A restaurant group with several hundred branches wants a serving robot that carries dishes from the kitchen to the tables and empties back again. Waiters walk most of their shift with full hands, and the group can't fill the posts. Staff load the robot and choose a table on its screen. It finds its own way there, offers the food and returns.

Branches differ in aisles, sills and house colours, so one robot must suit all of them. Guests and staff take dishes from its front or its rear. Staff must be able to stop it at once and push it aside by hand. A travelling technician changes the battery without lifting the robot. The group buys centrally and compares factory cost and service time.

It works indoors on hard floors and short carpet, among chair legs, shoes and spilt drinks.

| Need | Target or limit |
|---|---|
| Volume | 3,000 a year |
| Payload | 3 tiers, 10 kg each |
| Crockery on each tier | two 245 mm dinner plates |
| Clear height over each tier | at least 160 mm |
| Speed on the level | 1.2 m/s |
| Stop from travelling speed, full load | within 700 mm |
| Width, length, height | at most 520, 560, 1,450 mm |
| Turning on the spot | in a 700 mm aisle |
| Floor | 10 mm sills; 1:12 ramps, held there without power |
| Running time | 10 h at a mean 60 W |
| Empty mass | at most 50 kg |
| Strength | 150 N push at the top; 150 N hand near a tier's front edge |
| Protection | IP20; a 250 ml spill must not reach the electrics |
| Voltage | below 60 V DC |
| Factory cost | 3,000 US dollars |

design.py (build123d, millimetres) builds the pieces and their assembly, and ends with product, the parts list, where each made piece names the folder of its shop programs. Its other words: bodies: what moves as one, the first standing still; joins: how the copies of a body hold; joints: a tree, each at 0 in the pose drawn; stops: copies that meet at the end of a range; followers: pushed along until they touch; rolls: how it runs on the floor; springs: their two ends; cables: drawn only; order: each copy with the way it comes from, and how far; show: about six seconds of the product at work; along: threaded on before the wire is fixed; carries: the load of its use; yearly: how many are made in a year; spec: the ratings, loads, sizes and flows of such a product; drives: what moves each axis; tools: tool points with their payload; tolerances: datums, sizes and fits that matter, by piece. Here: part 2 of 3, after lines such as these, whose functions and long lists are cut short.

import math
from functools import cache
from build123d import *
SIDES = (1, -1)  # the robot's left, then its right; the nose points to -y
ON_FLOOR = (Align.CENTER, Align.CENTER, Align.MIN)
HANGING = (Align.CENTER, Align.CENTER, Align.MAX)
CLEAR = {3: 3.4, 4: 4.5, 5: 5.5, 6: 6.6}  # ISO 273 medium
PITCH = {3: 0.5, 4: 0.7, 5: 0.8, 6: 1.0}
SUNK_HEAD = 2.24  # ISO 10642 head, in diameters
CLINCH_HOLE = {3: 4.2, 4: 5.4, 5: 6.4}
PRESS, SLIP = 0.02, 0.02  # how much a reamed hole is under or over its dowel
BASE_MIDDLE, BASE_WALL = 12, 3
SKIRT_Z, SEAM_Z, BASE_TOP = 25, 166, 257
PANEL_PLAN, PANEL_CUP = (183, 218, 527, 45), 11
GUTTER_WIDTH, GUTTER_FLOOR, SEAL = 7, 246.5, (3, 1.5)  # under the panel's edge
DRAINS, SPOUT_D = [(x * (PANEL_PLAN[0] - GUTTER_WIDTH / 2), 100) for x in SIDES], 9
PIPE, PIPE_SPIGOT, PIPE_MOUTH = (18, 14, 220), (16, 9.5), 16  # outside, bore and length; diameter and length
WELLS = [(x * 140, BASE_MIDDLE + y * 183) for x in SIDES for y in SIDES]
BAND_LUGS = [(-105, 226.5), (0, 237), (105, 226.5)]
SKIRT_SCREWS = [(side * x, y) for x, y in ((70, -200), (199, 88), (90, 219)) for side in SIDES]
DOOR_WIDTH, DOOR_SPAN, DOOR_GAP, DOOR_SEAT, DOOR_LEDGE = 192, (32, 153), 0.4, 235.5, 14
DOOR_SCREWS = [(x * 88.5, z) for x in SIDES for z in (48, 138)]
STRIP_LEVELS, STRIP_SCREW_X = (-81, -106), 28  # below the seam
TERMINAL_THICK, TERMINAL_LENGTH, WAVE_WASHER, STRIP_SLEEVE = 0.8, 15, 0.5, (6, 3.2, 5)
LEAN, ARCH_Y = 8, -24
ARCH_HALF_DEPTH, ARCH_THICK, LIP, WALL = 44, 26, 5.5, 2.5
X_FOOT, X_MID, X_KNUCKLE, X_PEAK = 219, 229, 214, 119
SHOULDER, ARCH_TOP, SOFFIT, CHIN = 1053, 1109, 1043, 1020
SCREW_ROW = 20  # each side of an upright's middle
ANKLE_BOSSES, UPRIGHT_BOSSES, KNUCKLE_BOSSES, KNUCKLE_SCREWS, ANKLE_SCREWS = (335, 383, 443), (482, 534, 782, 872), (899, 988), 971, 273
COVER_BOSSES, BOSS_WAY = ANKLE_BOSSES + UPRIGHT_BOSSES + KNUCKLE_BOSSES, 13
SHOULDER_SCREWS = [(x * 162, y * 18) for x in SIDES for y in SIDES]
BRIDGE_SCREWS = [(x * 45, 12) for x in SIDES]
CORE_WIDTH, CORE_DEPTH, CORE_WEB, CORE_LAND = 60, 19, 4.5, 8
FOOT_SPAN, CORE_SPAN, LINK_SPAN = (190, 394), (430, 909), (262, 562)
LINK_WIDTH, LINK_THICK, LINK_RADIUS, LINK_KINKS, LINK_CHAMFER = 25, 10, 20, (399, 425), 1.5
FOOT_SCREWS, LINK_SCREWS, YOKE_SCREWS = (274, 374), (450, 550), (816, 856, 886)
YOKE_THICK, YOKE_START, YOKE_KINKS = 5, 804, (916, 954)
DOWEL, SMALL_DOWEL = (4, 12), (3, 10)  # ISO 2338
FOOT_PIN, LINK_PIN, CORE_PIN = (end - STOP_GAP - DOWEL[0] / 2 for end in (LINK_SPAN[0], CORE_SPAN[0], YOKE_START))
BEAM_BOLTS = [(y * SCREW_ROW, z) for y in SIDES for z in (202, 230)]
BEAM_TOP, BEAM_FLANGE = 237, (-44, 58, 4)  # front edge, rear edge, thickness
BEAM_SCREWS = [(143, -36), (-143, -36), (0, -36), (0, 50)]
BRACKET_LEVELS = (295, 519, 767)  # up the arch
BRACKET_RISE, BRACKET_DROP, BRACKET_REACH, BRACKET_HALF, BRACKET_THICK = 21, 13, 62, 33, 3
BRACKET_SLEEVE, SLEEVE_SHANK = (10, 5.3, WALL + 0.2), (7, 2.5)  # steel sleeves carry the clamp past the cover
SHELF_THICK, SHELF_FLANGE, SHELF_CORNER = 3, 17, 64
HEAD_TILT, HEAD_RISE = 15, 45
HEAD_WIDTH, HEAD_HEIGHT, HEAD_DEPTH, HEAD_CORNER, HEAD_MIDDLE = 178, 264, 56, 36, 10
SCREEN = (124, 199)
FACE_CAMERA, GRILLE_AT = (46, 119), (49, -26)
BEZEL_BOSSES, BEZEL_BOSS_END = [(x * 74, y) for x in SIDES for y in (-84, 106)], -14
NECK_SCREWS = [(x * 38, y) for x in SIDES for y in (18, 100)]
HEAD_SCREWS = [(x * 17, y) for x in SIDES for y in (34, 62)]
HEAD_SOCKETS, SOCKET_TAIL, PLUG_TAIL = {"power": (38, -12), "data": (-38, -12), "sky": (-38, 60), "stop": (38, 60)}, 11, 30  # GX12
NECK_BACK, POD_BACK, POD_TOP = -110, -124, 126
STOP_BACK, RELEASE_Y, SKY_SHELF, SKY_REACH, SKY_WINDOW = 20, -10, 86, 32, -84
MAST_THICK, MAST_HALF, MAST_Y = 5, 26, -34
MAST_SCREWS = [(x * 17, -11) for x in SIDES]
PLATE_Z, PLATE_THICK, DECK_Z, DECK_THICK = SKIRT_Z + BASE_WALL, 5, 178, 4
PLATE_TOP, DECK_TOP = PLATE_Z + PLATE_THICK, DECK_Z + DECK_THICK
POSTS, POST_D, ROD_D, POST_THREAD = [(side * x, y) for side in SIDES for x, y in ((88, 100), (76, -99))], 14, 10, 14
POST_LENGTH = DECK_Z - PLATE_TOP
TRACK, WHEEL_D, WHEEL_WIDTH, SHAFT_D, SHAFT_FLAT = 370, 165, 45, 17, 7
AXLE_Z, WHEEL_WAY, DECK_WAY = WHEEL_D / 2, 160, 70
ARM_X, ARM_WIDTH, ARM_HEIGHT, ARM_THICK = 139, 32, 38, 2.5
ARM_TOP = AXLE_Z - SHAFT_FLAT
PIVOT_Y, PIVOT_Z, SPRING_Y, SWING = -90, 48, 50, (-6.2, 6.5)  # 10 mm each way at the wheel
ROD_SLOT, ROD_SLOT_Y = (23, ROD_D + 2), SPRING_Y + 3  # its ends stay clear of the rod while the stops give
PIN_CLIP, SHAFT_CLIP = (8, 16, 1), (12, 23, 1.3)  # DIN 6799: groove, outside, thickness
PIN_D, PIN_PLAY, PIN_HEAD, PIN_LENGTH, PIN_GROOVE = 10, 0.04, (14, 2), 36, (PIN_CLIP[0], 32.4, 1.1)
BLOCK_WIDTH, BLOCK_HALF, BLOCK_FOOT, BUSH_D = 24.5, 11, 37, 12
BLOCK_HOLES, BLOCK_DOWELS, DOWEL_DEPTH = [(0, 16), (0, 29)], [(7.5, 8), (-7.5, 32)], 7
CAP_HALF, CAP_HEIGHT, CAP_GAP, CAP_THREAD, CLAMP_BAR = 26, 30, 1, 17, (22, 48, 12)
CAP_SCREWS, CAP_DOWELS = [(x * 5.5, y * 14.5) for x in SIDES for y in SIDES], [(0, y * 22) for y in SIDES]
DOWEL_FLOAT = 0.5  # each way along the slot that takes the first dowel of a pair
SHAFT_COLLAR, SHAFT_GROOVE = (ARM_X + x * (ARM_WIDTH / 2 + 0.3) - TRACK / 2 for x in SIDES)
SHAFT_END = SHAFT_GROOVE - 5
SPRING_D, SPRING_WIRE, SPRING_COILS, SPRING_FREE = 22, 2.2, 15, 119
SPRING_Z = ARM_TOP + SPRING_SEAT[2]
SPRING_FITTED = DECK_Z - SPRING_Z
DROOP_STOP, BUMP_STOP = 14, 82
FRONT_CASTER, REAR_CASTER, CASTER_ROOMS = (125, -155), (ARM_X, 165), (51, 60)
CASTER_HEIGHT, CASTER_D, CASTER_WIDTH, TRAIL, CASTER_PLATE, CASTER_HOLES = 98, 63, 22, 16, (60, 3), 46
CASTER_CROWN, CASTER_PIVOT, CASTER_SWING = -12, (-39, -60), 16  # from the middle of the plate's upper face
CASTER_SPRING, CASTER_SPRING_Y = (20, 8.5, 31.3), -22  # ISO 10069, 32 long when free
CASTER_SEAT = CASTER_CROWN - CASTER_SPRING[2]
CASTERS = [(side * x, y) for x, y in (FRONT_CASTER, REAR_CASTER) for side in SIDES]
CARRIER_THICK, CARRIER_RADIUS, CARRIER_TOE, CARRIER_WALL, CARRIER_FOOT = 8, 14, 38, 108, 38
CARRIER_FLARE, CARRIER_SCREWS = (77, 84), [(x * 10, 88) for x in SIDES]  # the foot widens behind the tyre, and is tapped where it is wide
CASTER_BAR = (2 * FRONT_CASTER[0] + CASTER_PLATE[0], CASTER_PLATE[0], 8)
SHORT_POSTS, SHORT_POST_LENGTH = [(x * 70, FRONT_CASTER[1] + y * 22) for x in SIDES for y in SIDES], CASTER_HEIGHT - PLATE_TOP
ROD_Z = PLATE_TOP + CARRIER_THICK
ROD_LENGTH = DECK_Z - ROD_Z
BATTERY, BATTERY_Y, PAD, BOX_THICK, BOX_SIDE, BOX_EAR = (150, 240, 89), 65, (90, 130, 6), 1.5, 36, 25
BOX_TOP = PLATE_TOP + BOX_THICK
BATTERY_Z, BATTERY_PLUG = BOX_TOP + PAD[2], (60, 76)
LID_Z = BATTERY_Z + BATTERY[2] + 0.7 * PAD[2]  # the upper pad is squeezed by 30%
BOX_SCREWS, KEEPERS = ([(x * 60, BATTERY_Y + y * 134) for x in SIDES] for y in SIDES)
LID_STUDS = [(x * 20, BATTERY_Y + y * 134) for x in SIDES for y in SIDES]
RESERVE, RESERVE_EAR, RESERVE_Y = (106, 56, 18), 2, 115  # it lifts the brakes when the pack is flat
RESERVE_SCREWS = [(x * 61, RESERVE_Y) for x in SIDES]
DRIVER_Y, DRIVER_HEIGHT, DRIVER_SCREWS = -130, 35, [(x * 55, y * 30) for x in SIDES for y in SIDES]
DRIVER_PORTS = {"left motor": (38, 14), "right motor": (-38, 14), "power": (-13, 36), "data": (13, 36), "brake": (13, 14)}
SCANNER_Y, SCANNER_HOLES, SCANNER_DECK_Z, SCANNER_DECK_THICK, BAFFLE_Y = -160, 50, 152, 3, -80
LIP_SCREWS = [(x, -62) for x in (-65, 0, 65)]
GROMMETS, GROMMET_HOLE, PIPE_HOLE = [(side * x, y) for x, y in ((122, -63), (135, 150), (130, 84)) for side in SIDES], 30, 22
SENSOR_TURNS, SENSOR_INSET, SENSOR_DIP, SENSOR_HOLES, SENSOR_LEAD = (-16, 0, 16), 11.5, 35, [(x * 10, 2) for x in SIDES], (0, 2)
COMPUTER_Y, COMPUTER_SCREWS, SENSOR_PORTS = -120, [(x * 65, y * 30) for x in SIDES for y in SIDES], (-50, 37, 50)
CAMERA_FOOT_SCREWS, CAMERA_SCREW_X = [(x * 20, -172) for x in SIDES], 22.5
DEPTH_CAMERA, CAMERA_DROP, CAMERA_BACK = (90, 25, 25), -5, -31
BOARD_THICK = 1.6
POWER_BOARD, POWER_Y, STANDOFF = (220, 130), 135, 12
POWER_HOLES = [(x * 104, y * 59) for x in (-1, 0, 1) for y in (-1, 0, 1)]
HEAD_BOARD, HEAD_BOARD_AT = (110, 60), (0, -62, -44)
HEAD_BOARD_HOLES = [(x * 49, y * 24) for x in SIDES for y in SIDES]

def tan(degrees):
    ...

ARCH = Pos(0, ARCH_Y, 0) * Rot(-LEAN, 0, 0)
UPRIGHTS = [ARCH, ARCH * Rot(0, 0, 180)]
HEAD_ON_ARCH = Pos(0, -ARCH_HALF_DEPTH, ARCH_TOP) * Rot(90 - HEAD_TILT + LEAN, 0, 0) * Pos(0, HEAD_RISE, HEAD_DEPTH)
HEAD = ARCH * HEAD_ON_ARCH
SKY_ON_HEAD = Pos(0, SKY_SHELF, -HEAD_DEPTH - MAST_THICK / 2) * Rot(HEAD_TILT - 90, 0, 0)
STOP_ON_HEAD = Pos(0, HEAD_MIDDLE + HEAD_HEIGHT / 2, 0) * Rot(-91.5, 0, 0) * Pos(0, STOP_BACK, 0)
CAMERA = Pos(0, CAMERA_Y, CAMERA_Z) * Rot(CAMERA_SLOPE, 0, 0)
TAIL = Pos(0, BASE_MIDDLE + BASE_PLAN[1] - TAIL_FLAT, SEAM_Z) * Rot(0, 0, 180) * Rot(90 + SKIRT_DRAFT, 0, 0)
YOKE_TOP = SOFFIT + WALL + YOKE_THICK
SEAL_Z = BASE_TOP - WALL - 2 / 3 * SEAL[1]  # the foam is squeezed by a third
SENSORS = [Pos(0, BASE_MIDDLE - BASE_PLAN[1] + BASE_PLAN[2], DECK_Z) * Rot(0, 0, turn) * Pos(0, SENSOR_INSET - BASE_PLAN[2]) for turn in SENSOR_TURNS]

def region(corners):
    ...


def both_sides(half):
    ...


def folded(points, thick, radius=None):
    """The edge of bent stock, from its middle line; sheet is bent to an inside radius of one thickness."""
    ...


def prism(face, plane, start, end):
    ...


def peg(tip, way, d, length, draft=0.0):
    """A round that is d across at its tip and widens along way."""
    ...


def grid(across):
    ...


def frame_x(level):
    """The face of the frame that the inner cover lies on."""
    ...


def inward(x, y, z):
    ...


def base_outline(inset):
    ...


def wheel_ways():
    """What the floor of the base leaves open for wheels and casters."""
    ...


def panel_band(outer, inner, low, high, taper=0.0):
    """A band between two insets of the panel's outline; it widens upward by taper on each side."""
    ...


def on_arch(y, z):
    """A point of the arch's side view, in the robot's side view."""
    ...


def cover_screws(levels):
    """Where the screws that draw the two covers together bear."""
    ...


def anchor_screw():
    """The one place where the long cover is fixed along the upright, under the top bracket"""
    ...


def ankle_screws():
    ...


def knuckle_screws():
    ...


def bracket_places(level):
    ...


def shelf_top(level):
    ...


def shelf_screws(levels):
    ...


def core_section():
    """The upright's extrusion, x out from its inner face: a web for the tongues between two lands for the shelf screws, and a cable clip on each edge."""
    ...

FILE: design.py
def core(span, screws):
    def within(levels):
        return [z for z in levels if span[0] < z < span[1]]

    with BuildPart() as tube:
        add(prism(core_section(), Plane.XY, *span))
        with Locations(*(inward(0, y * SCREW_ROW, z) for z in within(COVER_BOSSES) for y in SIDES)):
            Hole(BOSS_WAY / 2)
        with Locations(*(inward(0, y * SCREW_ROW, z) for z in within(BRACKET_LEVELS) for y in SIDES)):
            Hole(5 / 2, depth=CORE_LAND + 1)
        with Locations(*(inward(0, 0, z) for z in within((FOOT_PIN, CORE_PIN)))):
            Hole((DOWEL[0] - PRESS) / 2, depth=CORE_WEB + 1)
        with Locations(*(inward(0, 0, z) for z in screws)):
            CounterSinkHole(CLEAR[5] / 2, SUNK_HEAD * 5 / 2, depth=CORE_WEB + 1, counter_sink_angle=90)
    return tube.part


@cache
def make_upright_core():
    with BuildPart() as upright:
        add(core(CORE_SPAN, LINK_SCREWS + YOKE_SCREWS))
        add(peg((0, 0, BRACKET_LEVELS[2]), (1, 0, 0), 3, CORE_WEB), mode=Mode.SUBTRACT)
    return upright.part


@cache
def make_foot_core():
    with BuildPart() as foot:
        add(core(FOOT_SPAN, FOOT_SCREWS))
        add([peg((0, y * SCREW_ROW, ANKLE_SCREWS), (1, 0, 0), 3, CORE_LAND) for y in SIDES], mode=Mode.SUBTRACT)
        add([peg((0, y, z), (1, 0, 0), CLEAR[6], CORE_LAND) for y, z in BEAM_BOLTS], mode=Mode.SUBTRACT)
        add([peg((CORE_DEPTH, y, z), (-1, 0, 0), 11, 3) for y, z in BEAM_BOLTS], mode=Mode.SUBTRACT)
    return foot.part


def link_line():
    low, high = (frame_x(z) + CORE_WEB + LINK_THICK / 2 for z in LINK_SPAN)
    return [(low, LINK_SPAN[0]), (low, LINK_KINKS[0]), (high, LINK_KINKS[1]), (high, LINK_SPAN[1])]


@cache
def make_joggle_link():
    with BuildPart() as link:
        add(prism(folded(link_line(), LINK_THICK, LINK_RADIUS), Plane.XZ, -LINK_WIDTH / 2, LINK_WIDTH / 2))
        chamfer(link.faces().filter_by(Axis.Z).edges(), LINK_CHAMFER)
        with Locations(*(inward(frame_x(z), 0, z) for z in FOOT_SCREWS + LINK_SCREWS)):
            Hole(5 / 2)
        # The upright core stands on a pin from the same jig as the threads, so the link's upper end is free
        with Locations(inward(frame_x(LINK_PIN), 0, LINK_PIN)):
            Hole((DOWEL[0] - PRESS) / 2)
    return link.part


@cache
def make_yoke():
    t, half, tongue = YOKE_THICK, CORE_WIDTH / 2, LINK_WIDTH / 2
    low, high = frame_x(YOKE_START) + CORE_WEB + t / 2, frame_x(SOFFIT) + t / 2
    line = [(low, YOKE_START), (low, YOKE_KINKS[0]), (high, YOKE_KINKS[1]), (high, YOKE_TOP - t / 2)]
    side_view = [(tongue - 3, YOKE_START), (tongue, YOKE_START + 6), (tongue, YOKE_KINKS[1] + 7, 3), (half, YOKE_KINKS[1] + 7, 3), (half, YOKE_TOP)]
    with BuildPart() as yoke:
        add(prism(folded(both_sides(line), t), Plane.XZ, -half, half))
        add(prism(region(both_sides(side_view)), Plane.YZ, -X_MID, X_MID), mode=Mode.INTERSECT)
        with BuildSketch(Plane.YZ):
            with Locations(*((0, z) for z in YOKE_SCREWS)):
                Circle(5 / 2)
            with Locations(*((y * SCREW_ROW, KNUCKLE_SCREWS) for y in (-1, 0, 1))):
                Circle(3 / 2)
            with Locations(*((y * SCREW_ROW, KNUCKLE_BOSSES[1]) for y in SIDES)):
                Circle(11.5 / 2)
        extrude(amount=X_MID, both=True, mode=Mode.SUBTRACT)
        with BuildSketch(Plane.XY.offset(YOKE_TOP)):
            with Locations(*SHOULDER_SCREWS, *BRIDGE_SCREWS):
                Circle(4.2 / 2)
            with Locations(*MAST_SCREWS):
                Circle(5 / 2)
        extrude(amount=-t, mode=Mode.SUBTRACT)
    return yoke.part


BEAM_HALF = frame_x(BEAM_TOP)


def beam_section():
    """A leaning box with four screw ports, on a level flange."""
    front, rear, thick = BEAM_FLANGE
    flange = DECK_TOP + thick

    def wall(y):
        return ARCH_Y + y / math.cos(math.radians(LEAN)) + flange * tan(LEAN), flange, 1

    with BuildSketch() as section:
        add(region([(front, DECK_TOP, 1), (rear, DECK_TOP, 1), (rear, flange, 1), wall(27), (*on_arch(27, BEAM_TOP), 5), (*on_arch(-27, BEAM_TOP), 5), wall(-27), (front, flange, 1)]))
        add(region([wall(24), on_arch(24, BEAM_TOP - 3), on_arch(-24, BEAM_TOP - 3), wall(-24)]), mode=Mode.SUBTRACT)
        with Locations(*(on_arch(y, z) for y, z in BEAM_BOLTS)):
            Circle(6.5)
    return section.sketch.face()


ROD_PLACES = [(side * ARM_X, SPRING_Y) for side in SIDES]


@cache
def make_cross_beam():
    with BuildPart() as beam:
        add(prism(beam_section(), Plane.YZ, -BEAM_HALF, BEAM_HALF))
        add([peg((side * BEAM_HALF, *on_arch(y, z)), (-side, 0, 0), 6, 16) for side in SIDES for y, z in BEAM_BOLTS], mode=Mode.SUBTRACT)
        add([peg((side * BEAM_HALF, *on_arch(y, z)), (-side, 0, 0), 5, 19) for side in SIDES for y, z in BEAM_BOLTS], mode=Mode.SUBTRACT)
        add([peg((x, y, DECK_TOP), (0, 0, 1), CLEAR[5], BEAM_FLANGE[2]) for x, y in BEAM_SCREWS + ROD_PLACES], mode=Mode.SUBTRACT)
    return beam.part


@cache
def make_head_bracket():
    t = MAST_THICK
    knee, tip = ((HEAD_ON_ARCH * SKY_ON_HEAD * Pos(0, y)).position for y in (0, SKY_REACH + 18))
    kink = knee.Z - (knee.Y - MAST_Y) / tan(HEAD_TILT - LEAN)
    line = [(2, YOKE_TOP + t / 2), (MAST_Y, YOKE_TOP + t / 2), (MAST_Y, kink), (knee.Y, knee.Z), (tip.Y, tip.Z)]
    front_view = [(MAST_HALF, -150), (MAST_HALF, SKY_SHELF - 14, 4), (10, SKY_SHELF - 14, 2), (10, POD_TOP)]
    with BuildPart() as bracket:
        add(prism(folded(line, t, 2 * t), Plane.YZ, -MAST_HALF, MAST_HALF))
        add(prism(region(both_sides(front_view)), Plane(HEAD_ON_ARCH), -150, 0), mode=Mode.INTERSECT)
        add([peg((x, y, YOKE_TOP), (0, 0, 1), CLEAR[5], t) for x, y in MAST_SCREWS], mode=Mode.SUBTRACT)
        with Locations(*(HEAD_ON_ARCH * Pos(x, y, -HEAD_DEPTH) for x, y in HEAD_SCREWS)):
            Hole(2, depth=t)
        with Locations(*(HEAD_ON_ARCH * SKY_ON_HEAD * Pos(0, SKY_REACH + y * 9) for y in SIDES)):
            Hole(CLEAR[3] / 2, depth=t)
    return bracket.part


# ---------------------------------------------------------------- chassis


def on_arms(places, y=0):
    return [(side * ARM_X + a, y + b) for side in SIDES for a, b in places]


def dowel_slot(pair, d):
    """It fits the first dowel across, to H7, and points at the second: it sets the angle and takes up the scatter of their pitch"""
    (x, y), (to_x, to_y) = pair
    with BuildSketch() as slot:
        SlotCenterToCenter(2 * DOWEL_FLOAT, d + SLIP, rotation=math.degrees(math.atan2(to_y - y, to_x - x)))
    return slot.sketch.face()


CARRIER_FEET, CLAMP_SCREWS = on_arms(CARRIER_SCREWS), on_arms(CAP_SCREWS)
BLOCK_SCREWS, BLOCK_SLOTS = on_arms(BLOCK_HOLES, PIVOT_Y), on_arms(BLOCK_DOWELS[:1], PIVOT_Y)
DRIVER_FEET = [(x, DRIVER_Y + y) for x, y in DRIVER_SCREWS]


@cache
def make_bottom_plate():
    holes = [
        (POSTS + SHORT_POSTS + BLOCK_SCREWS + CARRIER_FEET, CLEAR[6]),
        (CLAMP_SCREWS, CLEAR[6]),  # for the key that frees a motor
        (ROD_PLACES, CLEAR[5]),
        (SKIRT_SCREWS + BOX_SCREWS + KEEPERS + DRIVER_FEET, 4),
        (on_arms(BLOCK_DOWELS[1:], PIVOT_Y), DOWEL[0] + SLIP),
        (DRAINS, PIPE_SPIGOT[0] + 0.4),
    ]
    flank = (TRACK - WHEEL_WIDTH - 5) / 2
    with BuildPart() as plate:
        with BuildSketch():
            add(base_outline(14))
            add(wheel_ways(), mode=Mode.SUBTRACT)
            # Open beside the wheels and at the corners; the door's ledges pass the tail as the skirt goes on
            with Locations(*((side * (flank + 40), WHEEL_WAY / 2) for side in SIDES)):
                RectangleRounded(80, 220, 4, align=(Align.CENTER, Align.MAX), mode=Mode.SUBTRACT)
            with Locations(*((x + math.copysign(25, x), y + math.copysign(40, y)) for x, y in CASTERS)):
                Rectangle(120, 120, mode=Mode.SUBTRACT)
            with Locations(*((side * flank, PIVOT_Y - 18) for side in SIDES)):
                Rectangle(50, 20, align=(Align.CENTER, Align.MAX), mode=Mode.SUBTRACT)
            with Locations((0, DOOR_SEAT)):
                Rectangle(300, 15, mode=Mode.SUBTRACT)
            with Locations((0, BATTERY_Y - 40)):
                RectangleRounded(110, 130, 12, mode=Mode.SUBTRACT)
            for places, d in holes:
                with Locations(*places):
                    Circle(d / 2, mode=Mode.SUBTRACT)
            with Locations(*BLOCK_SLOTS):
                add(dowel_slot(BLOCK_DOWELS, DOWEL[0]), mode=Mode.SUBTRACT)
        extrude(amount=PLATE_THICK)
    return plate.part


@cache
def make_main_deck():
    holes = [
        (POSTS, CLEAR[6]),
        (ROD_PLACES, CLEAR[5]),
        (LIP_SCREWS, CLEAR[4]),
        (CAMERA_FOOT_SCREWS, 3),
        (BEAM_SCREWS, CLINCH_HOLE[5]),
        (WELLS + RESERVE_SCREWS, CLINCH_HOLE[4]),
        ([(x, POWER_Y + y) for x, y in POWER_HOLES], CLINCH_HOLE[3]),
        ([(x, COMPUTER_Y + y) for x, y in COMPUTER_SCREWS], 3),
        (GROMMETS, GROMMET_HOLE),
        (DRAINS, PIPE_HOLE),
        ([at * Pos(x, y, -DECK_Z) for at in SENSORS for x, y in SENSOR_HOLES], CLEAR[3]),
        ([at * Pos(*SENSOR_LEAD, -DECK_Z) for at in SENSORS], 8),
    ]
    with BuildPart() as deck:
        with BuildSketch():
            add(base_outline(5))
            # Room for each tyre's crown while its bump stop gives
            with GridLocations(TRACK, 0, 2, 1):
                RectangleRounded(WHEEL_WIDTH, DECK_WAY, 4, mode=Mode.SUBTRACT)
            for places, d in holes:
                with Locations(*places):
                    Circle(d / 2, mode=Mode.SUBTRACT)
        extrude(amount=DECK_THICK)
    return deck.part


@cache
def make_scanner_deck():
    """Floor and back wall of the scanner's slot; it hangs under the main deck."""
    t = SCANNER_DECK_THICK
    line = [(-240, SCANNER_DECK_Z + t / 2), (BAFFLE_Y, SCANNER_DECK_Z + t / 2), (BAFFLE_Y, DECK_Z - t / 2), (BAFFLE_Y + 28, DECK_Z - t / 2)]
    front_view = [(230, SCANNER_DECK_Z), (230, DECK_Z - 2 * t - 0.5), (85, DECK_Z - 2 * t - 0.5), (85, DECK_Z)]
    with BuildPart() as deck:
        add(prism(folded(line, t), Plane.YZ, -230, 230))
        add(prism(region(both_sides(front_view)), Plane.XZ, 0, 250), mode=Mode.INTERSECT)
        with BuildSketch(Plane.XY.offset(SCANNER_DECK_Z)):
            add(base_outline(4.5))
            with Locations(*POSTS):
                Circle(POST_D / 2 + 1, mode=Mode.SUBTRACT)
            with Locations(*LIP_SCREWS):
                Circle(CLINCH_HOLE[4] / 2, mode=Mode.SUBTRACT)
            with Locations((0, SCANNER_Y)):
                Circle(26, mode=Mode.SUBTRACT)
                with Locations(*grid(SCANNER_HOLES)):
                    Circle(CLEAR[3] / 2, mode=Mode.SUBTRACT)
        extrude(amount=DECK_Z - SCANNER_DECK_Z, mode=Mode.INTERSECT)
    return deck.part


@cache
def make_caster_carrier():
    """A Z on the bottom plate that reaches back over a rear caster."""
    t, half, foot = CARRIER_THICK, CASTER_PLATE[0] / 2, CARRIER_FOOT / 2
    low, high, end = PLATE_TOP + t / 2, CASTER_HEIGHT + t / 2, REAR_CASTER[1] + half
    line = [(CARRIER_TOE, low), (CARRIER_WALL, low), (CARRIER_WALL, high), (end, high)]
    plan = [(foot, CARRIER_TOE, 4), (foot, CARRIER_FLARE[0], 4), (half, CARRIER_FLARE[1]), (half, end, 5)]
    with BuildPart() as carrier:
        add(prism(folded(line, t, CARRIER_RADIUS), Plane.YZ, -half, half))
        add(prism(region(both_sides(plan)), Plane.XY, 0, 2 * CASTER_HEIGHT), mode=Mode.INTERSECT)
        with Locations((0, REAR_CASTER[1], CASTER_HEIGHT)), Locations(*grid(CASTER_HOLES)):
            Hole(5 / 2)
        with Locations(*CARRIER_SCREWS):
            Hole(6 / 2)
        with Locations((0, SPRING_Y)):
            Hole(CLEAR[5] / 2)
    return carrier.part


BAR_THREADS = [(x + a, y + b) for x, y in CASTERS[:2] for a, b in grid(CASTER_HOLES)]
BAR_HOLES = SHORT_POSTS + [(x, y) for x, y in DRIVER_FEET if y < DRIVER_Y]  # the last two pass the key for the motor driver's screws


@cache
def make_caster_bar():
    """It stands on four short posts across the nose, with a front caster under each end."""
    with BuildPart() as bar:
        with Locations((0, FRONT_CASTER[1])):
            Box(*CASTER_BAR, align=ON_FLOOR)
        with Locations(*BAR_THREADS):
            Hole(5 / 2)
        with Locations(*BAR_HOLES):
            Hole(CLEAR[6] / 2)
    return bar.part


def spacer(d, thread, length):
    with BuildPart() as post:
        Cylinder(d / 2, length, align=ON_FLOOR)
        chamfer(post.edges().filter_by(GeomType.CIRCLE), 0.5)
        with Locations((0, 0, 0), (0, 0, length)):
            Hole(thread / 2, depth=POST_THREAD)
            Hole((thread - PITCH[thread]) / 2, depth=POST_THREAD + 3)
    return post.part


@cache
def make_post():
    return spacer(POST_D, 6, POST_LENGTH)


@cache
def make_short_post():
    return spacer(POST_D, 6, SHORT_POST_LENGTH)


@cache
def make_drain_pipe():
    """Its shoulder stands on the bottom plate, the gutter keeps it down, and a spout hangs free in its mouth."""
    (outside, bore, length), (spigot, shoulder) = PIPE, PIPE_SPIGOT
    return turned([(bore / 2, 0), (spigot / 2 - 0.5, 0), (spigot / 2, 0.5), (spigot / 2, shoulder), (outside / 2, shoulder), (outside / 2, length),
                   (PIPE_MOUTH / 2, length), (bore / 2, length - (PIPE_MOUTH - bore) / 2)])


@cache
def make_guide_rod():
    return spacer(ROD_D, 5, ROD_LENGTH)


@cache
def make_swing_arm():
    """A channel, open below; its origin lies on the floor under the axle."""
    t, low, half = ARM_THICK, ARM_TOP - ARM_HEIGHT, ARM_WIDTH / 2
    nose, tail = PIVOT_Y - BLOCK_HALF, SPRING_Y + 20
    with BuildPart() as arm:
        add(prism(folded(both_sides([(half - t / 2, low), (half - t / 2, ARM_TOP - t / 2)]), t), Plane.XZ, -tail, -nose))
        with BuildSketch(Plane.YZ):
            add(region([(nose, ARM_TOP), (nose, low, 8), (PIVOT_Y + 18, low, 8), (tail, ARM_TOP - 13, 4), (tail, ARM_TOP)]))
            with Locations((PIVOT_Y, PIVOT_Z)):
                Circle(PIN_D / 2, mode=Mode.SUBTRACT)
        extrude(amount=half, both=True, mode=Mode.INTERSECT)
        with BuildSketch(Plane.XY.offset(ARM_TOP)):
            with Locations((0, ROD_SLOT_Y)):
                SlotOverall(*ROD_SLOT, rotation=90)
            with Locations(*CAP_SCREWS):
                Circle(CLEAR[6] / 2)
            with Locations(CAP_DOWELS[0]):
                add(dowel_slot(CAP_DOWELS, SMALL_DOWEL[0]))
            with Locations(CAP_DOWELS[1]):
                Circle((SMALL_DOWEL[0] + SLIP) / 2)
        extrude(amount=-t, mode=Mode.SUBTRACT)
    return arm.part


def block_section():
    top, half = PIVOT_Z - PLATE_TOP + 10, BLOCK_HALF
    return region([(BLOCK_FOOT, 0, 1), (BLOCK_FOOT, half, 1), (half, half, 1), (half, top, 10), (-half, top, 10), (-half, 0, 1)])


@cache
def make_pivot_block():
    with BuildPart() as block:
        add(prism(block_section(), Plane.YZ, -BLOCK_WIDTH / 2, BLOCK_WIDTH / 2))
        with Locations(*(Plane((x * BLOCK_WIDTH / 2, 0, PIVOT_Z - PLATE_TOP), z_dir=(x, 0, 0)) for x in SIDES)):
            CounterSinkHole(BUSH_D / 2, BUSH_D / 2 + 0.5, counter_sink_angle=90)
        with Locations(*BLOCK_HOLES):
            Hole(6 / 2)
        # Two dowels set the pivot square to the plate
        with Locations(*BLOCK_DOWELS):
            Cylinder((DOWEL[0] - PRESS) / 2, DOWEL_DEPTH + 0.5, align=ON_FLOOR, mode=Mode.SUBTRACT)
    return block.part


def cap_section():
    """A round seat for the motor's shaft, about the axle; it stops short of the arm, so that its screws, at 7 N m, squeeze."""
    low, seat = CAP_GAP - SHAFT_FLAT, SHAFT_D / 2 + 0.1
    with BuildSketch() as section:
        add(region(both_sides([(seat, -0.1), (seat + 0.5, low, 1), (CAP_HALF, low, 1), (CAP_HALF, low + CAP_HEIGHT, 8)])))
        with Locations((0, -0.1)):
            Circle(seat, mode=Mode.SUBTRACT)
    return section.sketch.face()


@cache
def make_shaft_clamp():
    foot = CAP_GAP - SHAFT_FLAT
    with BuildPart() as cap:
        add(prism(cap_section(), Plane.YZ, -ARM_WIDTH / 2, ARM_WIDTH / 2))
        for d, depth in ((6, CAP_THREAD), (5, CAP_THREAD + 3)):
            add([peg((x, y, foot), (0, 0, 1), d, depth) for x, y in CAP_SCREWS], mode=Mode.SUBTRACT)
        add([peg((x, y, foot), (0, 0, 1), SMALL_DOWEL[0] - PRESS, DOWEL_DEPTH) for x, y in CAP_DOWELS], mode=Mode.SUBTRACT)
    return cap.part


@cache
def make_clamp_bar():
    """The clamp's lower half; it lies in the channel and backs the web under the shaft and all four screws."""
    with BuildPart() as bar:
        Box(*CLAMP_BAR, align=HANGING)
        with Locations(*CAP_SCREWS):
            Hole(CLEAR[6] / 2)
    return bar.part


@cache
def make_pivot_pin():
    groove_d, groove_at, groove_width = PIN_GROOVE
    with BuildPart() as pin:
        Cylinder((PIN_D - PIN_PLAY) / 2, PIN_LENGTH, align=ON_FLOOR)
        chamfer(pin.edges().sort_by(Axis.Z)[-1], 0.8)
        Cylinder(PIN_HEAD[0] / 2, PIN_HEAD[1], align=HANGING)
        with Locations((0, 0, groove_at)):
            add(ring(PIN_D + 1, groove_d, groove_width), mode=Mode.SUBTRACT)
    return pin.part


def ring(outside, bore, length):
    with BuildPart() as tube:
        Cylinder(outside / 2, length, align=ON_FLOOR)
        Hole(bore / 2)
    return tube.part


@cache
def make_spring():
    return ring(SPRING_D, SPRING_D - 2 * SPRING_WIRE, SPRING_FITTED)

@cache
def make_battery_box():
    """A sledge that slides out at the tail with the pack; two slots in its front ear go under the keepers' heads."""
    t, length = BOX_THICK, BATTERY[1] / 2
    side, nose = BATTERY[0] / 2 + 1 + t / 2, -length - BOX_EAR
    with BuildPart() as box:
        add(prism(folded(both_sides([(side, BOX_SIDE), (side, t / 2)]), t), Plane.XZ, 4 - length, length - 4))
        fillet(box.edges().filter_by(Axis.X).group_by(Axis.Z)[-1], 6)
        with BuildSketch():
            RectangleRounded(BATTERY[0] - 4, -2 * nose, 4)
            for x, y in KEEPERS:
                add(Pos(x, 0) * region(both_sides([(7, nose - 1), (3.2, nose + 5), (3.2, y - BATTERY_Y + 3.5, 3)])), mode=Mode.SUBTRACT)
        extrude(amount=t)
        for places, d in ((BOX_SCREWS, CLEAR[4]), (LID_STUDS, 4)):
            with Locations(*((x, y - BATTERY_Y) for x, y in places)):
                Hole(d / 2)
    return box.part


@cache
def make_battery_lid():
    t, leg = BOX_THICK, BATTERY[1] / 2 + 1.5
    hat = folded(both_sides([(leg + 21, BOX_TOP + t / 2), (leg, BOX_TOP + t / 2), (leg, LID_Z + t / 2)]), t)
    with BuildPart() as lid:
        add(prism(Pos(BATTERY_Y, 0) * hat, Plane.YZ, -PAD[0] / 2, PAD[0] / 2))
        with Locations(*LID_STUDS):
            Hole(CLEAR[4] / 2)
    return lid.part


@cache
def make_battery_pad():
    with BuildPart() as pad:
        with BuildSketch():
            RectangleRounded(*PAD[:2], 6)
        extrude(amount=PAD[2])
    return pad.part


@cache
def make_camera_bracket():
    t = BOX_THICK
    top, knee = ((CAMERA * Pos(0, CAMERA_DROP + y, CAMERA_BACK - t / 2)).position for y in (11, -17))
    line = [(top.Y, top.Z), (knee.Y, knee.Z), (knee.Y, DECK_TOP + t / 2), (knee.Y + 36, DECK_TOP + t / 2)]
    with BuildPart() as bracket:
        add(prism(folded(line, t), Plane.YZ, -32, 32))
        add([peg((x, y, DECK_TOP), (0, 0, 1), CLEAR[3], t) for x, y in CAMERA_FOOT_SCREWS], mode=Mode.SUBTRACT)
        with Locations(*(CAMERA * Pos(x * CAMERA_SCREW_X, CAMERA_DROP, CAMERA_BACK) for x in SIDES)):
            Hole(CLEAR[3] / 2, depth=t)
    return bracket.part


def circuit_board(size, holes):
    with BuildPart() as board:
        with BuildSketch():
            Rectangle(*size)
            with Locations(*holes):
                Circle(1.6, mode=Mode.SUBTRACT)
        extrude(amount=BOARD_THICK)
    return board.part


@cache
def make_power_board():
    return circuit_board(POWER_BOARD, POWER_HOLES)


@cache
def make_interface_board():
    return circuit_board(HEAD_BOARD, HEAD_BOARD_HOLES)


# ---------------------------------------------------------------- bought units

HUB_BEARINGS = (-21, 8)  # two of size 6003, along the axle from the wheel's middle


def turned(corners, axis=Axis.Z):
    with BuildPart() as body:
        with BuildSketch(Plane.XZ):
            add(region(corners))
        revolve(axis=axis)
    return body.part


@cache
def make_motor_stator():
    """Fixed shaft with its collar, flat and groove, wound core, encoder and the boot of its leads; x points outward."""
    end, shaft, groove = SHAFT_END, SHAFT_D / 2, SHAFT_GROOVE - SHAFT_CLIP[2] - 0.1
    inside = [(17, 0), (17, shaft), (6, shaft), (6, 24), (0, 24), (0, 36), (10, 36, 2), (10, 57, 2), (-13, 57, 2), (-13, 36, 2), (-4, 36), (-4, shaft)]
    collar = [(HUB_BEARINGS[0], shaft), (HUB_BEARINGS[0], 11), (SHAFT_COLLAR, 11), (SHAFT_COLLAR, shaft)]
    tip = [(SHAFT_GROOVE, shaft), (SHAFT_GROOVE, SHAFT_CLIP[0] / 2), (groove, SHAFT_CLIP[0] / 2), (groove, shaft), (end, shaft), (end, 0)]
    with BuildPart() as stator:
        add(turned(inside + collar + tip, Axis.X))
        with Locations((SHAFT_COLLAR, 0, -SHAFT_FLAT)):
            Box(40, SHAFT_D, 5, align=(Align.MAX, Align.CENTER, Align.MAX), mode=Mode.SUBTRACT)
        with Locations((end, 0, -4)):
            Box(9, 16, 24, align=(Align.MAX, Align.CENTER, Align.MIN))
    return stator.part


@cache
def make_motor_brake():
    """Coil, springs and armature, inside the hub."""
    return turned([(-17.8, 23), (-4, 23), (-4, 35.5), (-17.8, 35.5)], Axis.X)


@cache
def make_motor_rotor():
    """Cast shell with its magnet ring and bearing seats."""
    outside = [(21, 0), (21, 22), (18, 26), (18, 58), (21, 61), (21, 66), (-21, 66), (-21, 17.5)]
    inside = [(-11, 17.5), (-11, 22), (-18, 22), (-18, 62), (-13, 62), (-13, 57.6), (10, 57.6), (10, 62), (15, 62), (15, 22), (8, 22), (8, 17.5), (18.2, 17.5), (18.2, 0)]
    return turned(outside + inside, Axis.X)


@cache
def make_motor_bearing():
    return turned([(0, SHAFT_D / 2), (10, SHAFT_D / 2), (10, 17.47), (0, 17.47)], Axis.X)


@cache
def make_tyre():
    return turned(both_sides([(WHEEL_WIDTH / 2, 66), (WHEEL_WIDTH / 2, AXLE_Z, 9)]), Axis.X)


@cache
def make_caster_plate():
    side, thick = CASTER_PLATE
    with BuildPart() as plate:
        with BuildSketch():
            RectangleRounded(side, side, 5)
            with Locations(*grid(CASTER_HOLES)):
                Circle(CLEAR[5] / 2, mode=Mode.SUBTRACT)
        extrude(amount=-thick)
        add(turned([(0, -15), (9, -15), (9, -12.1), (5.95, -12.1), (5.95, -7.95), (22, -7.95, 2), (22, 0), (0, 0)]))
    return plate.part


@cache
def make_caster_fork():
    """The swivelling head; the link's stop pin plays in a hole in each cheek."""
    (y, z), inside, lever = CASTER_PIVOT, CASTER_WIDTH / 2 + 3, CASTER_SPRING_Y - CASTER_PIVOT[0]
    cheek = region([(y + 5, CASTER_CROWN), (y - 6.5, z + 8, 10), (y - 6.5, z - 6.5, 6), (y + 24, z - 6.5, 6), (14, CASTER_CROWN)])
    travel = Vector(0, lever).rotate(Axis.X, CASTER_SWING) - Vector(0, lever)
    with BuildPart() as fork:
        with BuildSketch(Plane.XY.offset(CASTER_CROWN)):
            Circle(24)
            Rectangle(2 * inside + 4, -y - 5, align=(Align.CENTER, Align.MAX))
            Circle(6, mode=Mode.SUBTRACT)
        extrude(amount=4)
        add([prism(cheek, Plane.YZ, x * inside, x * (inside + 2)) for x in SIDES])
        add(peg((-inside, y, z), (1, 0, 0), 5.92, 2 * inside))
        add(peg(Vector(-20, CASTER_SPRING_Y, z) + travel / 2, (1, 0, 0), 4 + travel.length, 40), mode=Mode.SUBTRACT)
    return fork.part


@cache
def make_caster_link():
    """It trails from the fork's pivot, between two friction washers, with the axle and the spring's seat."""
    (y, z), inside, axle, seat = CASTER_PIVOT, CASTER_WIDTH / 2 + 0.5, CASTER_D / 2 - CASTER_HEIGHT, CASTER_SPRING[0] / 2
    cheek = region([(y - 5.5, z - 5.5, 5), (TRAIL + 7, axle - 7, 6), (TRAIL + 7, axle + 5, 6), (CASTER_SPRING_Y + seat, CASTER_SEAT), (CASTER_SPRING_Y - seat, CASTER_SEAT), (y - 5.5, z + 4, 5)])
    with BuildPart() as link:
        with Locations((0, CASTER_SPRING_Y, CASTER_SEAT)):
            Box(2 * inside, 2 * seat, 2.5, align=HANGING)
        add([prism(cheek, Plane.YZ, x * inside, x * (inside + 2)) for x in SIDES])
        add([peg((-inside - 2.45, y, z), (1, 0, 0), 10, 2 * inside + 4.9), peg((-inside, TRAIL, axle), (1, 0, 0), 7.92, 2 * inside)])
        add(peg((-inside - 4.5, CASTER_SPRING_Y, z), (1, 0, 0), 4, 2 * inside + 9))
        add(peg((-20, y, z), (1, 0, 0), 6, 40), mode=Mode.SUBTRACT)
    return link.part


@cache
def make_caster_wheel():
    return turned(both_sides([(CASTER_WIDTH / 2, 4), (CASTER_WIDTH / 2, CASTER_D / 2, 6)]), Axis.X)


def case(size, radius, holes=(), thread=0, depth=0):
    """A rounded box on z = 0, with blind tapped holes from below."""
    with BuildPart() as box:
        with BuildSketch():
            RectangleRounded(*size[:2], radius)
        extrude(amount=size[2])
        if holes:
            with Locations(*holes):
                Hole(thread / 2, depth=depth)
    return box.part


def tapped(holes, thread, depth):
    return [{"male": False, "d": thread, "pitch": PITCH[thread], "from": [x, y, 0], "to": [x, y, depth]} for x, y in holes]


@cache
def make_battery():
    with BuildPart() as pack:
        add(case(BATTERY, 6))
        with Locations(*((side * BATTERY_PLUG[0], BATTERY[1] / 2, BATTERY_PLUG[1]) for side in SIDES)):
            Box(16, 10, 9)
    return pack.part


@cache
def make_reserve_battery():
    """Its mounting face is z = 0, with an ear at each end."""
    with BuildPart() as reserve:
        add([case(RESERVE, 3), case((RESERVE[0] + 30, 20, RESERVE_EAR), 3)])
        with Locations(*((x, 0) for x, _ in RESERVE_SCREWS)):
            Hole(CLEAR[4] / 2)
    return reserve.part


@cache
def make_motor_driver():
    with BuildPart() as driver:
        add([case((120, 97, 3), 3), case((98, 97, DRIVER_HEIGHT - 4), 3)])
        with Locations(*DRIVER_SCREWS):
            Hole(CLEAR[4] / 2)
        with Locations(*DRIVER_PORTS.values()):
            Box(18, 10, DRIVER_HEIGHT, align=ON_FLOOR)
    return driver.part


@cache
def make_computer():
    with BuildPart() as computer:
        add([case((140, 80, 2), 4), case((118, 80, 28), 4)])
        with Locations((0, 0, 28)), GridLocations(8, 0, 14, 1):
            Box(2, 72, 10, align=ON_FLOOR)
        with Locations(*COMPUTER_SCREWS):
            Hole(CLEAR[3] / 2)
        with Locations(*((x * 60, y, 18) for x in SIDES for y in (-17, 0, 17))):
            Box(6, 14, 9)
        with Locations(*((x, -40, 18) for x in SENSOR_PORTS)):
            Box(9, 6, 6)
    return computer.part


@cache
def make_floor_sensor():
    """It hangs from z = 0 above the scanner's beam, and looks forward and down through the scanner's slot"""
    with BuildPart() as sensor:
        add(prism(region([(-6, 0), (-6, -2.5), (5.5 * tan(SENSOR_DIP) - 6, -8), (8, -8), (8, 0)]), Plane.YZ, -14, 14))
        with Locations(*SENSOR_HOLES):
            Hole(3 / 2, depth=6)
    return sensor.part


@cache
def make_laser_scanner():
    """Its mounting face is z = 0, the turret on the -z side."""
    with BuildPart() as scanner:
        add(case((62, 62, 34), 6, grid(SCANNER_HOLES), 3, 8))
        add(turned([(0, 0), (25, 0), (24, -21, 2), (0, -21)]))
    return scanner.part


CAMERA_HOLES, SKY_HOLES = [(x * CAMERA_SCREW_X, 0) for x in SIDES], [(0, y * 9) for y in SIDES]


@cache
def make_depth_camera():
    with BuildPart() as camera:
        add(case(DEPTH_CAMERA, 11, CAMERA_HOLES, 3, 7))
        with Locations(*((x, 2, DEPTH_CAMERA[2]) for x in (-24, 0, 24))):
            Cylinder(4, 0.8, align=ON_FLOOR)
    return camera.part


@cache
def make_ceiling_camera():
    with BuildPart() as camera:
        add(case((28, 28, 12), 3, SKY_HOLES, 3, 7))
        Cylinder(7, 22, align=ON_FLOOR)
    return camera.part


@cache
def make_face_camera():
    with BuildPart() as camera:
        add(case((16, 16, 5), 1))
        Cylinder(3.5, 5 + WALL - 0.5, align=ON_FLOOR)
    return camera.part


@cache
def make_touchscreen():
    with BuildPart() as screen:
        add(case((SCREEN[0] + 12, SCREEN[1] + 14, 6), 2))
        add(case((SCREEN[0] - 0.5, SCREEN[1] - 0.5, 6 + WALL), 1))
    return screen.part


@cache
def make_speaker():
    with BuildPart() as speaker:
        add([case((70, 41, 5), 18), case((40, 24, 14), 11)])
        add(case((63, 35, 2), 17), mode=Mode.SUBTRACT)
    return speaker.part


@cache
def make_stop_button():
    return turned([(0, -30), (7, -30), (7, -12), (8, -12), (8, 0), (10, 0), (10, 6), (15, 6), (15, 14, 5), (0, 15)])


@cache
def make_release_button():
    return turned([(0, -30), (7, -30), (7, -12), (8, -12), (8, 0), (9.5, 0), (9.5, 1), (8, 2), (6, 2), (6, 1.5), (0, 1.5)])


@cache
def make_main_switch():
    return turned([(0, -22), (9.8, -22), (9.8, -9), (10.5, -BASE_WALL - 0.1), (10, -BASE_WALL - 0.1), (10, 0), (11.5, 0), (11.5, 2), (8, 2), (7, 4), (0, 4)])


@cache
def make_charging_socket():
    return turned([(0, -16), (5, -16), (5, -10), (6, -10), (6, 0), (7.5, 0), (7.5, 2), (2.8, 2), (2.8, -8), (0, -8)])


@cache
def make_head_socket():
    return turned([(0, -SOCKET_TAIL), (4, -SOCKET_TAIL), (4, -8), (6, -8), (6, 0), (7.5, 0), (7.5, 2), (6, 2), (6, 7), (0, 7)])


@cache
def make_head_plug():
    return turned([(0, 7), (6, 7), (6, 3), (7.5, 3), (7.5, 11), (6.2, 11), (6.2, 22), (4, 25), (4, PLUG_TAIL), (0, PLUG_TAIL)])


@cache
def make_dowel(d, length):
    with BuildPart() as pin:
        Cylinder(d / 2, length, align=ON_FLOOR)
        chamfer(pin.edges().filter_by(GeomType.CIRCLE), d / 10)
    return pin.part


@cache
def make_lid_stud():
    return turned([(0, 0), (2, 0), (2, 9.5), (1.5, 10), (0, 10)])


@cache
def make_lid_nut():
    with BuildPart() as nut:
        with BuildSketch():
            RegularPolygon(7 / 2, 6, major_radius=False)
        extrude(amount=3.2)
        with Locations((0, 0, 3.2)):
            Cone(3.3, 2.8, 1.8, align=ON_FLOOR)
        Hole(4 / 2)
    return nut.part


@cache
def make_keeper():
    return turned([(0, -5), (2, -5), (2, 0), (3, 0), (3, 2), (6, 2), (6, 5, 1), (0, 5)])


@cache
def make_box_screw():
    return turned([(0, -8), (2, -8), (2, 0), (4, 0), (4, 6), (8, 6), (8, 9.5), (0, 9.5)])


@cache
def make_door_insert():
    return turned([(1.5, -4), (2, -4), (2, 0), (1.5, 0)])


@cache
def make_panel_seal():
    with BuildPart() as seal:
        add(panel_band(GUTTER_WIDTH, GUTTER_WIDTH + SEAL[0], SEAL_Z, SEAL_Z + SEAL[1]))
    return seal.part


@cache
def make_sleeve(size):
    return ring(*size)


@cache
def make_bracket_sleeve():
    (outside, bore, length), shank = BRACKET_SLEEVE, (SLEEVE_SHANK[0] + 0.08) / 2
    end = length + SLEEVE_SHANK[1]
    return turned([(bore / 2, 0), (outside / 2 - 0.3, 0), (outside / 2, 0.3), (outside / 2, length), (shank, length), (shank, end - 0.3), (shank - 0.3, end), (bore / 2, end)])


@cache
def make_panel_nut(d):
    with BuildPart() as nut:
        with BuildSketch():
            RegularPolygon(d / 2 + 1.5, 6, major_radius=False)
            Circle(d / 2, mode=Mode.SUBTRACT)
        extrude(amount=3)
    return nut.part


@cache
def make_bush():
    tight = (BUSH_D + 0.08) / 2
    return turned([(PIN_D / 2, 1), (9, 1), (9, 0), (tight, 0), (tight, -9.5), (tight - 0.3, -10), (PIN_D / 2, -10)])


@cache
def make_ring_terminal():
    with BuildPart() as terminal:
        with BuildSketch():
            Circle(3.5)
            Rectangle(3.6, 9, align=(Align.CENTER, Align.MIN))
            Circle(1.6, mode=Mode.SUBTRACT)
        extrude(amount=-TERMINAL_THICK)
        add(peg((0, 7, -2.1), (0, 1, 0), 4, TERMINAL_LENGTH - 7))
    return terminal.part


@cache
def make_wave_washer():
    return ring(7, 3.2, WAVE_WASHER)


@cache
def make_clip(groove, outside, thick):
    with BuildPart() as clip:
        add(ring(outside, groove, thick))
        Box(outside, 0.8 * groove, 3, align=(Align.MIN, Align.CENTER, Align.CENTER), mode=Mode.SUBTRACT)
    return clip.part


@cache
def make_rubber_stop(length):
    return ring(16, 0.97 * ROD_D, length)  # it grips the rod


@cache
def make_grommet(hole):
    r, t = hole / 2, DECK_THICK
    return turned([(r - 2, -1.5, 1), (r + 2, -1.5), (r + 2, 0), (r, 0), (r, t), (r + 2, t), (r + 2, t + 1.5), (r - 2, t + 1.5, 1)])


@cache
def make_clinch_nut(d):
    body, shank = {4: 7.9, 5: 8.7}[d] / 2, CLINCH_HOLE[d] / 2
    return turned([(d / 2, -0.9), (shank, -0.9), (shank, 0), (body, 0), (body, 2), (d / 2, 2)])


@cache
def make_standoff():
    return ring(CLINCH_HOLE[3], 3, STANDOFF)


@cache
def make_dish(d):
    r = d / 2
    return turned([(0, 0), (r - 54, 0, 8), (r - 30, 21, 8), (r, 25, 1), (r, 28, 1), (r - 32, 24.5, 8), (r - 56, 4, 8), (0, 4)])


@cache
def make_screw(name):
    standard, size = name.split()
    d, length = (float(v) for v in size.lstrip("M").split("x"))
    r, tip = d / 2, [(0, -length), (0.38 * d, -length), (d / 2, 0.12 * d - length)]
    if standard == "ISO4762":
        rim = {4: 7, 5: 8.5, 6: 10}[d] / 2
        head = [(r, 0), (rim, 0), (rim, 0.9 * d), (rim - 0.1 * d, d), (0, d)]
    elif standard == "ISO7380":
        rim = {3: 5.7, 4: 7.6, 5: 9.5, 6: 10.5}[d] / 2
        head = [(r, 0), (rim, 0), (rim, 0.1 * d), (0.9 * rim, 0.22 * d), (0.42 * rim, 0.55 * d), (0, 0.55 * d)]
    elif standard == "ISO10642":
        head = [(r, r - SUNK_HEAD * r), (SUNK_HEAD * r, 0), (0, 0)]
    else:
        tip = [(0, -length), (0.1 * d, -length), (r, 0.8 * d - length)]
        head = [(r, 0), (0.95 * d, 0), (0.95 * d, 0.48 * d), (0.62 * d, 0.83 * d), (0, 0.83 * d)]
    with BuildPart() as screw:
        add(turned(tip + head))
        with BuildSketch(Plane.XY.offset(head[-1][1])):
            RegularPolygon(0.3 * d, 6, major_radius=False)
        extrude(amount=-0.4 * d, mode=Mode.SUBTRACT)
    return screw.part


# ---------------------------------------------------------------- where each copy stands

FLIP = Rot(180, 0, 0)
TURNS = [Rot(0, 0, 0), Rot(0, 0, 180)]
HUBS = [turn * Pos(TRACK / 2, 0, AXLE_Z) for turn in TURNS]
PINS = [Pos(side * (ARM_X - ARM_WIDTH / 2), PIVOT_Y, PIVOT_Z) * Rot(0, side * 90, 0) for side in SIDES]
CHEEKS = [HEAD * Pos(side * HEAD_WIDTH / 2, GRILLE_AT[0]) * Rot(0, side * 1.5, 0) * Pos(-side * WALL, 0, GRILLE_AT[1]) * Rot(0, -side * 90, 90) for side in SIDES]
TERMINALS = [TAIL * Pos(0, y, -STRIP_SLEEVE[2]) * Rot(0, 0, 90) for y in STRIP_LEVELS]
HEAD_PORTS = {name: HEAD * Pos(x, y, -HEAD_DEPTH) * FLIP for name, (x, y) in HEAD_SOCKETS.items()}
SHELF_TOPS = [shelf_top(level) for level in BRACKET_LEVELS]
POWER_Z = DECK_Z + STANDOFF


def down(places, z, frame=Location()):
    return [frame * Pos(x, y, z) for x, y in places]


def up(places, z, frame=Location()):
    return [at * FLIP for at in down(places, z, frame)]


def on_uprights(planes):
    planes = list(planes)
    return [upright * plane.location for upright in UPRIGHTS for plane in planes]


# Machine screws go in with a locking patch, except the two on the charging terminals.
SCREWS = {
    "Caster screw": ("ISO7380 M5x12", up([(x + a, y + b) for x, y in CASTERS for a, b in grid(CASTER_HOLES)], CASTER_HEIGHT - CASTER_PLATE[1])),
    "Carrier screw": ("ISO7380 M6x12", up(CARRIER_FEET, PLATE_Z)),
    "Bar screw": ("ISO7380 M6x20", down(SHORT_POSTS, CASTER_HEIGHT + CASTER_BAR[2])),
    "Short post screw": ("ISO7380 M6x16", up(SHORT_POSTS, PLATE_Z)),
    "Block screw": ("ISO7380 M6x16", up(BLOCK_SCREWS, PLATE_Z)),
    "Clamp screw": ("ISO4762 M6x30", up(CLAMP_SCREWS, ARM_TOP - ARM_THICK - CLAMP_BAR[2])),
    "Post screw": ("ISO7380 M6x16", up(POSTS, PLATE_Z) + down(POSTS, DECK_TOP)),
    "Rod screw": ("ISO7380 M5x20", up(ROD_PLACES, PLATE_Z) + down(ROD_PLACES, DECK_TOP + BEAM_FLANGE[2])),
    "Driver screw": ("ISO7380 M4x8", down(DRIVER_FEET, PLATE_TOP + 3)),
    "Skirt screw": ("ISO7380 M4x8", up(SKIRT_SCREWS, SKIRT_Z)),
    "Door screw": ("ISO7380 M3x6", [Pos(x, DOOR_SEAT + 2, z) * Rot(-90, 0, 0) for x, z in DOOR_SCREWS]),
    "Strip screw": ("ISO7380 M3x6", up([(x * STRIP_SCREW_X, y) for x in SIDES for y in STRIP_LEVELS], -BASE_WALL, TAIL)),
    "Terminal screw": ("ISO7380 M3x10", [at * Pos(0, 0, -TERMINAL_THICK - WAVE_WASHER) * FLIP for at in TERMINALS]),
    "Sensor screw": ("ISO7380 M3x8", [place for at in SENSORS for place in down(SENSOR_HOLES, DECK_THICK, at)]),
    "Lip screw": ("ISO7380 M4x10", down(LIP_SCREWS, DECK_TOP)),
    "Reserve screw": ("ISO7380 M4x8", up(RESERVE_SCREWS, DECK_Z - RESERVE_EAR)),
    "Scanner screw": ("ISO7380 M3x8", down(grid(SCANNER_HOLES), SCANNER_DECK_Z + SCANNER_DECK_THICK, Pos(0, SCANNER_Y))),
    "Computer screw": ("ISO7380 M3x6", down(COMPUTER_SCREWS, DECK_TOP + 2, Pos(0, COMPUTER_Y))),
    "Standoff screw": ("ISO7380 M3x6", down(POWER_HOLES, POWER_Z + BOARD_THICK, Pos(0, POWER_Y))),
    "Camera screw": ("ISO7380 M3x6", up(CAMERA_HOLES, CAMERA_BACK - BOX_THICK, CAMERA * Pos(0, CAMERA_DROP))),
    "Camera foot screw": ("ISO7380 M3x6", down(CAMERA_FOOT_SCREWS, DECK_TOP + BOX_THICK)),
    "Beam screw": ("ISO7380 M5x12", down(BEAM_SCREWS, DECK_TOP + BEAM_FLANGE[2])),
    "Foot screw": ("ISO4762 M6x20", on_uprights(Plane((BEAM_HALF + CORE_LAND, y, z), z_dir=(1, 0, 0)) for y, z in BEAM_BOLTS)),
    "Shell screw": ("ISO4762 M4x70", down(WELLS, BASE_TOP - PANEL_CUP)),
    "Band screw": ("TAPPING 2.9x9.5", up(BAND_LUGS, BASE_TOP - BASE_WALL)),
    "Lower link screw": ("ISO10642 M5x12", on_uprights(inward(frame_x(z), 0, z) for z in FOOT_SCREWS)),
    "Upper link screw": ("ISO10642 M5x12", on_uprights(inward(frame_x(z), 0, z) for z in LINK_SCREWS)),
    "Yoke screw": ("ISO10642 M5x10", on_uprights(inward(frame_x(z), 0, z) for z in YOKE_SCREWS)),
    "Cover screw": ("TAPPING 2.9x13", on_uprights(inward(*at) for at in cover_screws(COVER_BOSSES))),
    "Knuckle screw": ("ISO10642 M3x8", on_uprights(knuckle_screws())),
    "Ankle screw": ("ISO10642 M3x8", on_uprights(ankle_screws())),
    "Anchor screw": ("ISO10642 M3x8", on_uprights([anchor_screw()])),
    "Bridge screw": ("TAPPING 3.5x16", down(BRIDGE_SCREWS, YOKE_TOP, ARCH)),
    "Shoulder screw": ("TAPPING 3.5x19", up(SHOULDER_SCREWS, SOFFIT, ARCH)),
    "Head bracket screw": ("ISO4762 M5x10", down(MAST_SCREWS, YOKE_TOP + MAST_THICK, ARCH)),
    "Head screw": ("TAPPING 3.5x16", up(HEAD_SCREWS, -HEAD_DEPTH - MAST_THICK, HEAD)),
    "Neck screw": ("TAPPING 3.5x13", up(NECK_SCREWS, -HEAD_DEPTH - WALL, HEAD)),
    "Bezel screw": ("TAPPING 2.9x13", up(BEZEL_BOSSES, BEZEL_BOSS_END - WALL, HEAD)),
    "Interface screw": ("TAPPING 2.9x9.5", down(HEAD_BOARD_HOLES, BOARD_THICK, HEAD * Pos(HEAD_BOARD_AT))),
    "Pod screw": ("ISO7380 M3x10", up(SKY_HOLES, -MAST_THICK / 2, HEAD * SKY_ON_HEAD * Pos(0, SKY_REACH))),
    "Bracket screw": ("ISO7380 M5x16", on_uprights(inward(frame_x(z) - BRACKET_SLEEVE[2] - BRACKET_THICK, y * SCREW_ROW, z) for z in BRACKET_LEVELS for y in SIDES)),
    "Shelf screw": ("ISO10642 M4x8", shelf_screws(BRACKET_LEVELS)),
}

AT = {name: places for name, (_, places) in SCREWS.items()} | {
    "Caster carrier": [Pos(side * ARM_X, 0) for side in SIDES],
    "Caster plate": down(CASTERS, CASTER_HEIGHT),
    "Caster spring": down(CASTERS, CASTER_HEIGHT + CASTER_SEAT, Pos(0, CASTER_SPRING_Y)),
    "Short post": down(SHORT_POSTS, PLATE_TOP),
    "Caster wheel": down(CASTERS, CASTER_D / 2, Pos(0, TRAIL)),
    "Pivot block": [Pos(side * ARM_X, PIVOT_Y, PLATE_TOP) for side in SIDES],
    "Block dowel": up(on_arms(BLOCK_DOWELS, PIVOT_Y), PLATE_TOP + DOWEL_DEPTH),
    "Clamp dowel": up(on_arms(CAP_DOWELS), ARM_TOP - ARM_THICK + SMALL_DOWEL[1]),
    "Bush": [Pos(side * ARM_X + x * BLOCK_WIDTH / 2, PIVOT_Y, PIVOT_Z) * Rot(0, x * 90, 0) for side in SIDES for x in SIDES],
    "Clip": [at * Pos(0, 0, PIN_GROOVE[1] + 0.05) for at in PINS],
    "Swing arm": [Pos(side * ARM_X, 0) for side in SIDES],
    "Shaft clamp": [turn * Pos(ARM_X, 0, AXLE_Z) for turn in TURNS],
    "Clamp bar": [Pos(side * ARM_X, 0, ARM_TOP - ARM_THICK) for side in SIDES],
    "Shaft clip": [hub * Pos(SHAFT_GROOVE - SHAFT_CLIP[2] - 0.05, 0) * Rot(0, 90, 0) for hub in HUBS],
    "Motor bearing": [hub * Pos(x, 0) for hub in HUBS for x in HUB_BEARINGS],
    "Guide rod": down(ROD_PLACES, ROD_Z),
    "Droop stop": down(ROD_PLACES, ROD_Z),
    "Bump stop": down(ROD_PLACES, DECK_Z - BUMP_STOP),
    "Droop washer": down(ROD_PLACES, ROD_Z + DROOP_STOP),
    "Spring seat": down(ROD_PLACES, ARM_TOP),
    "Spring": down(ROD_PLACES, SPRING_Z),
    "Post": down(POSTS, PLATE_TOP),
    "Battery pad": [Pos(0, BATTERY_Y + y * 65, BOX_TOP) * Rot(0, 0, 90) for y in SIDES] + [Pos(0, BATTERY_Y, LID_Z - PAD[2])],
    "Lid stud": down(LID_STUDS, PLATE_TOP),
    "Lid nut": down(LID_STUDS, BOX_TOP + BOX_THICK),
    "Keeper": down(KEEPERS, PLATE_TOP),
    "Box screw": down(BOX_SCREWS, BOX_TOP),
    "Door insert": [at * Pos(0, 0, -2) for at in SCREWS["Door screw"][1]],
    "Drain pipe": down(DRAINS, PLATE_TOP - PIPE_SPIGOT[1]),
    "Pipe grommet": down(DRAINS, DECK_Z),
    "Floor sensor": SENSORS,
    "Grommet": down(GROMMETS, DECK_Z),
    "Beam nut": up(BEAM_SCREWS, DECK_Z),
    "Shell nut": up(WELLS, DECK_Z),
    "Lip nut": up(LIP_SCREWS, DECK_Z - SCANNER_DECK_THICK),
    "Reserve nut": down(RESERVE_SCREWS, DECK_TOP),
    "Shelf nut": [at * Pos(0, 0, -SHELF_THICK - BRACKET_THICK) * FLIP for at in shelf_screws(BRACKET_LEVELS)],
    "Strip sleeve": TERMINALS,
    "Ring terminal": TERMINALS,
    "Wave washer": [at * Pos(0, 0, -TERMINAL_THICK) * FLIP for at in TERMINALS],
    "Standoff": down(POWER_HOLES, DECK_Z, Pos(0, POWER_Y)),
    "Charging strip": [TAIL * Pos(0, y) for y in STRIP_LEVELS],
    "Foot core": [upright * Pos(frame_x(FOOT_SPAN[0]), 0) for upright in UPRIGHTS],
    "Upright core": [upright * Pos(frame_x(CORE_SPAN[0]), 0) for upright in UPRIGHTS],
    "Stop pin": on_uprights(inward(frame_x(z) + DOWEL[1] + sunk, 0, z) for z, sunk in ((FOOT_PIN, 0), (LINK_PIN, 0.5), (CORE_PIN, 0))),
    "Bracket sleeve": on_uprights(inward(frame_x(z), y * SCREW_ROW, z) for z in BRACKET_LEVELS for y in SIDES),
    "Shelf bracket": [bracket_places(level)[0] for level in BRACKET_LEVELS],
    "Right shelf bracket": [bracket_places(level)[1] for level in BRACKET_LEVELS],
    "Head nut": [at * Pos(0, 0, -WALL) * FLIP for at in HEAD_PORTS.values()],
    "Button nut": [HEAD * Pos(0, RELEASE_Y, NECK_BACK + WALL), HEAD * STOP_ON_HEAD * Pos(0, 0, -WALL) * FLIP],
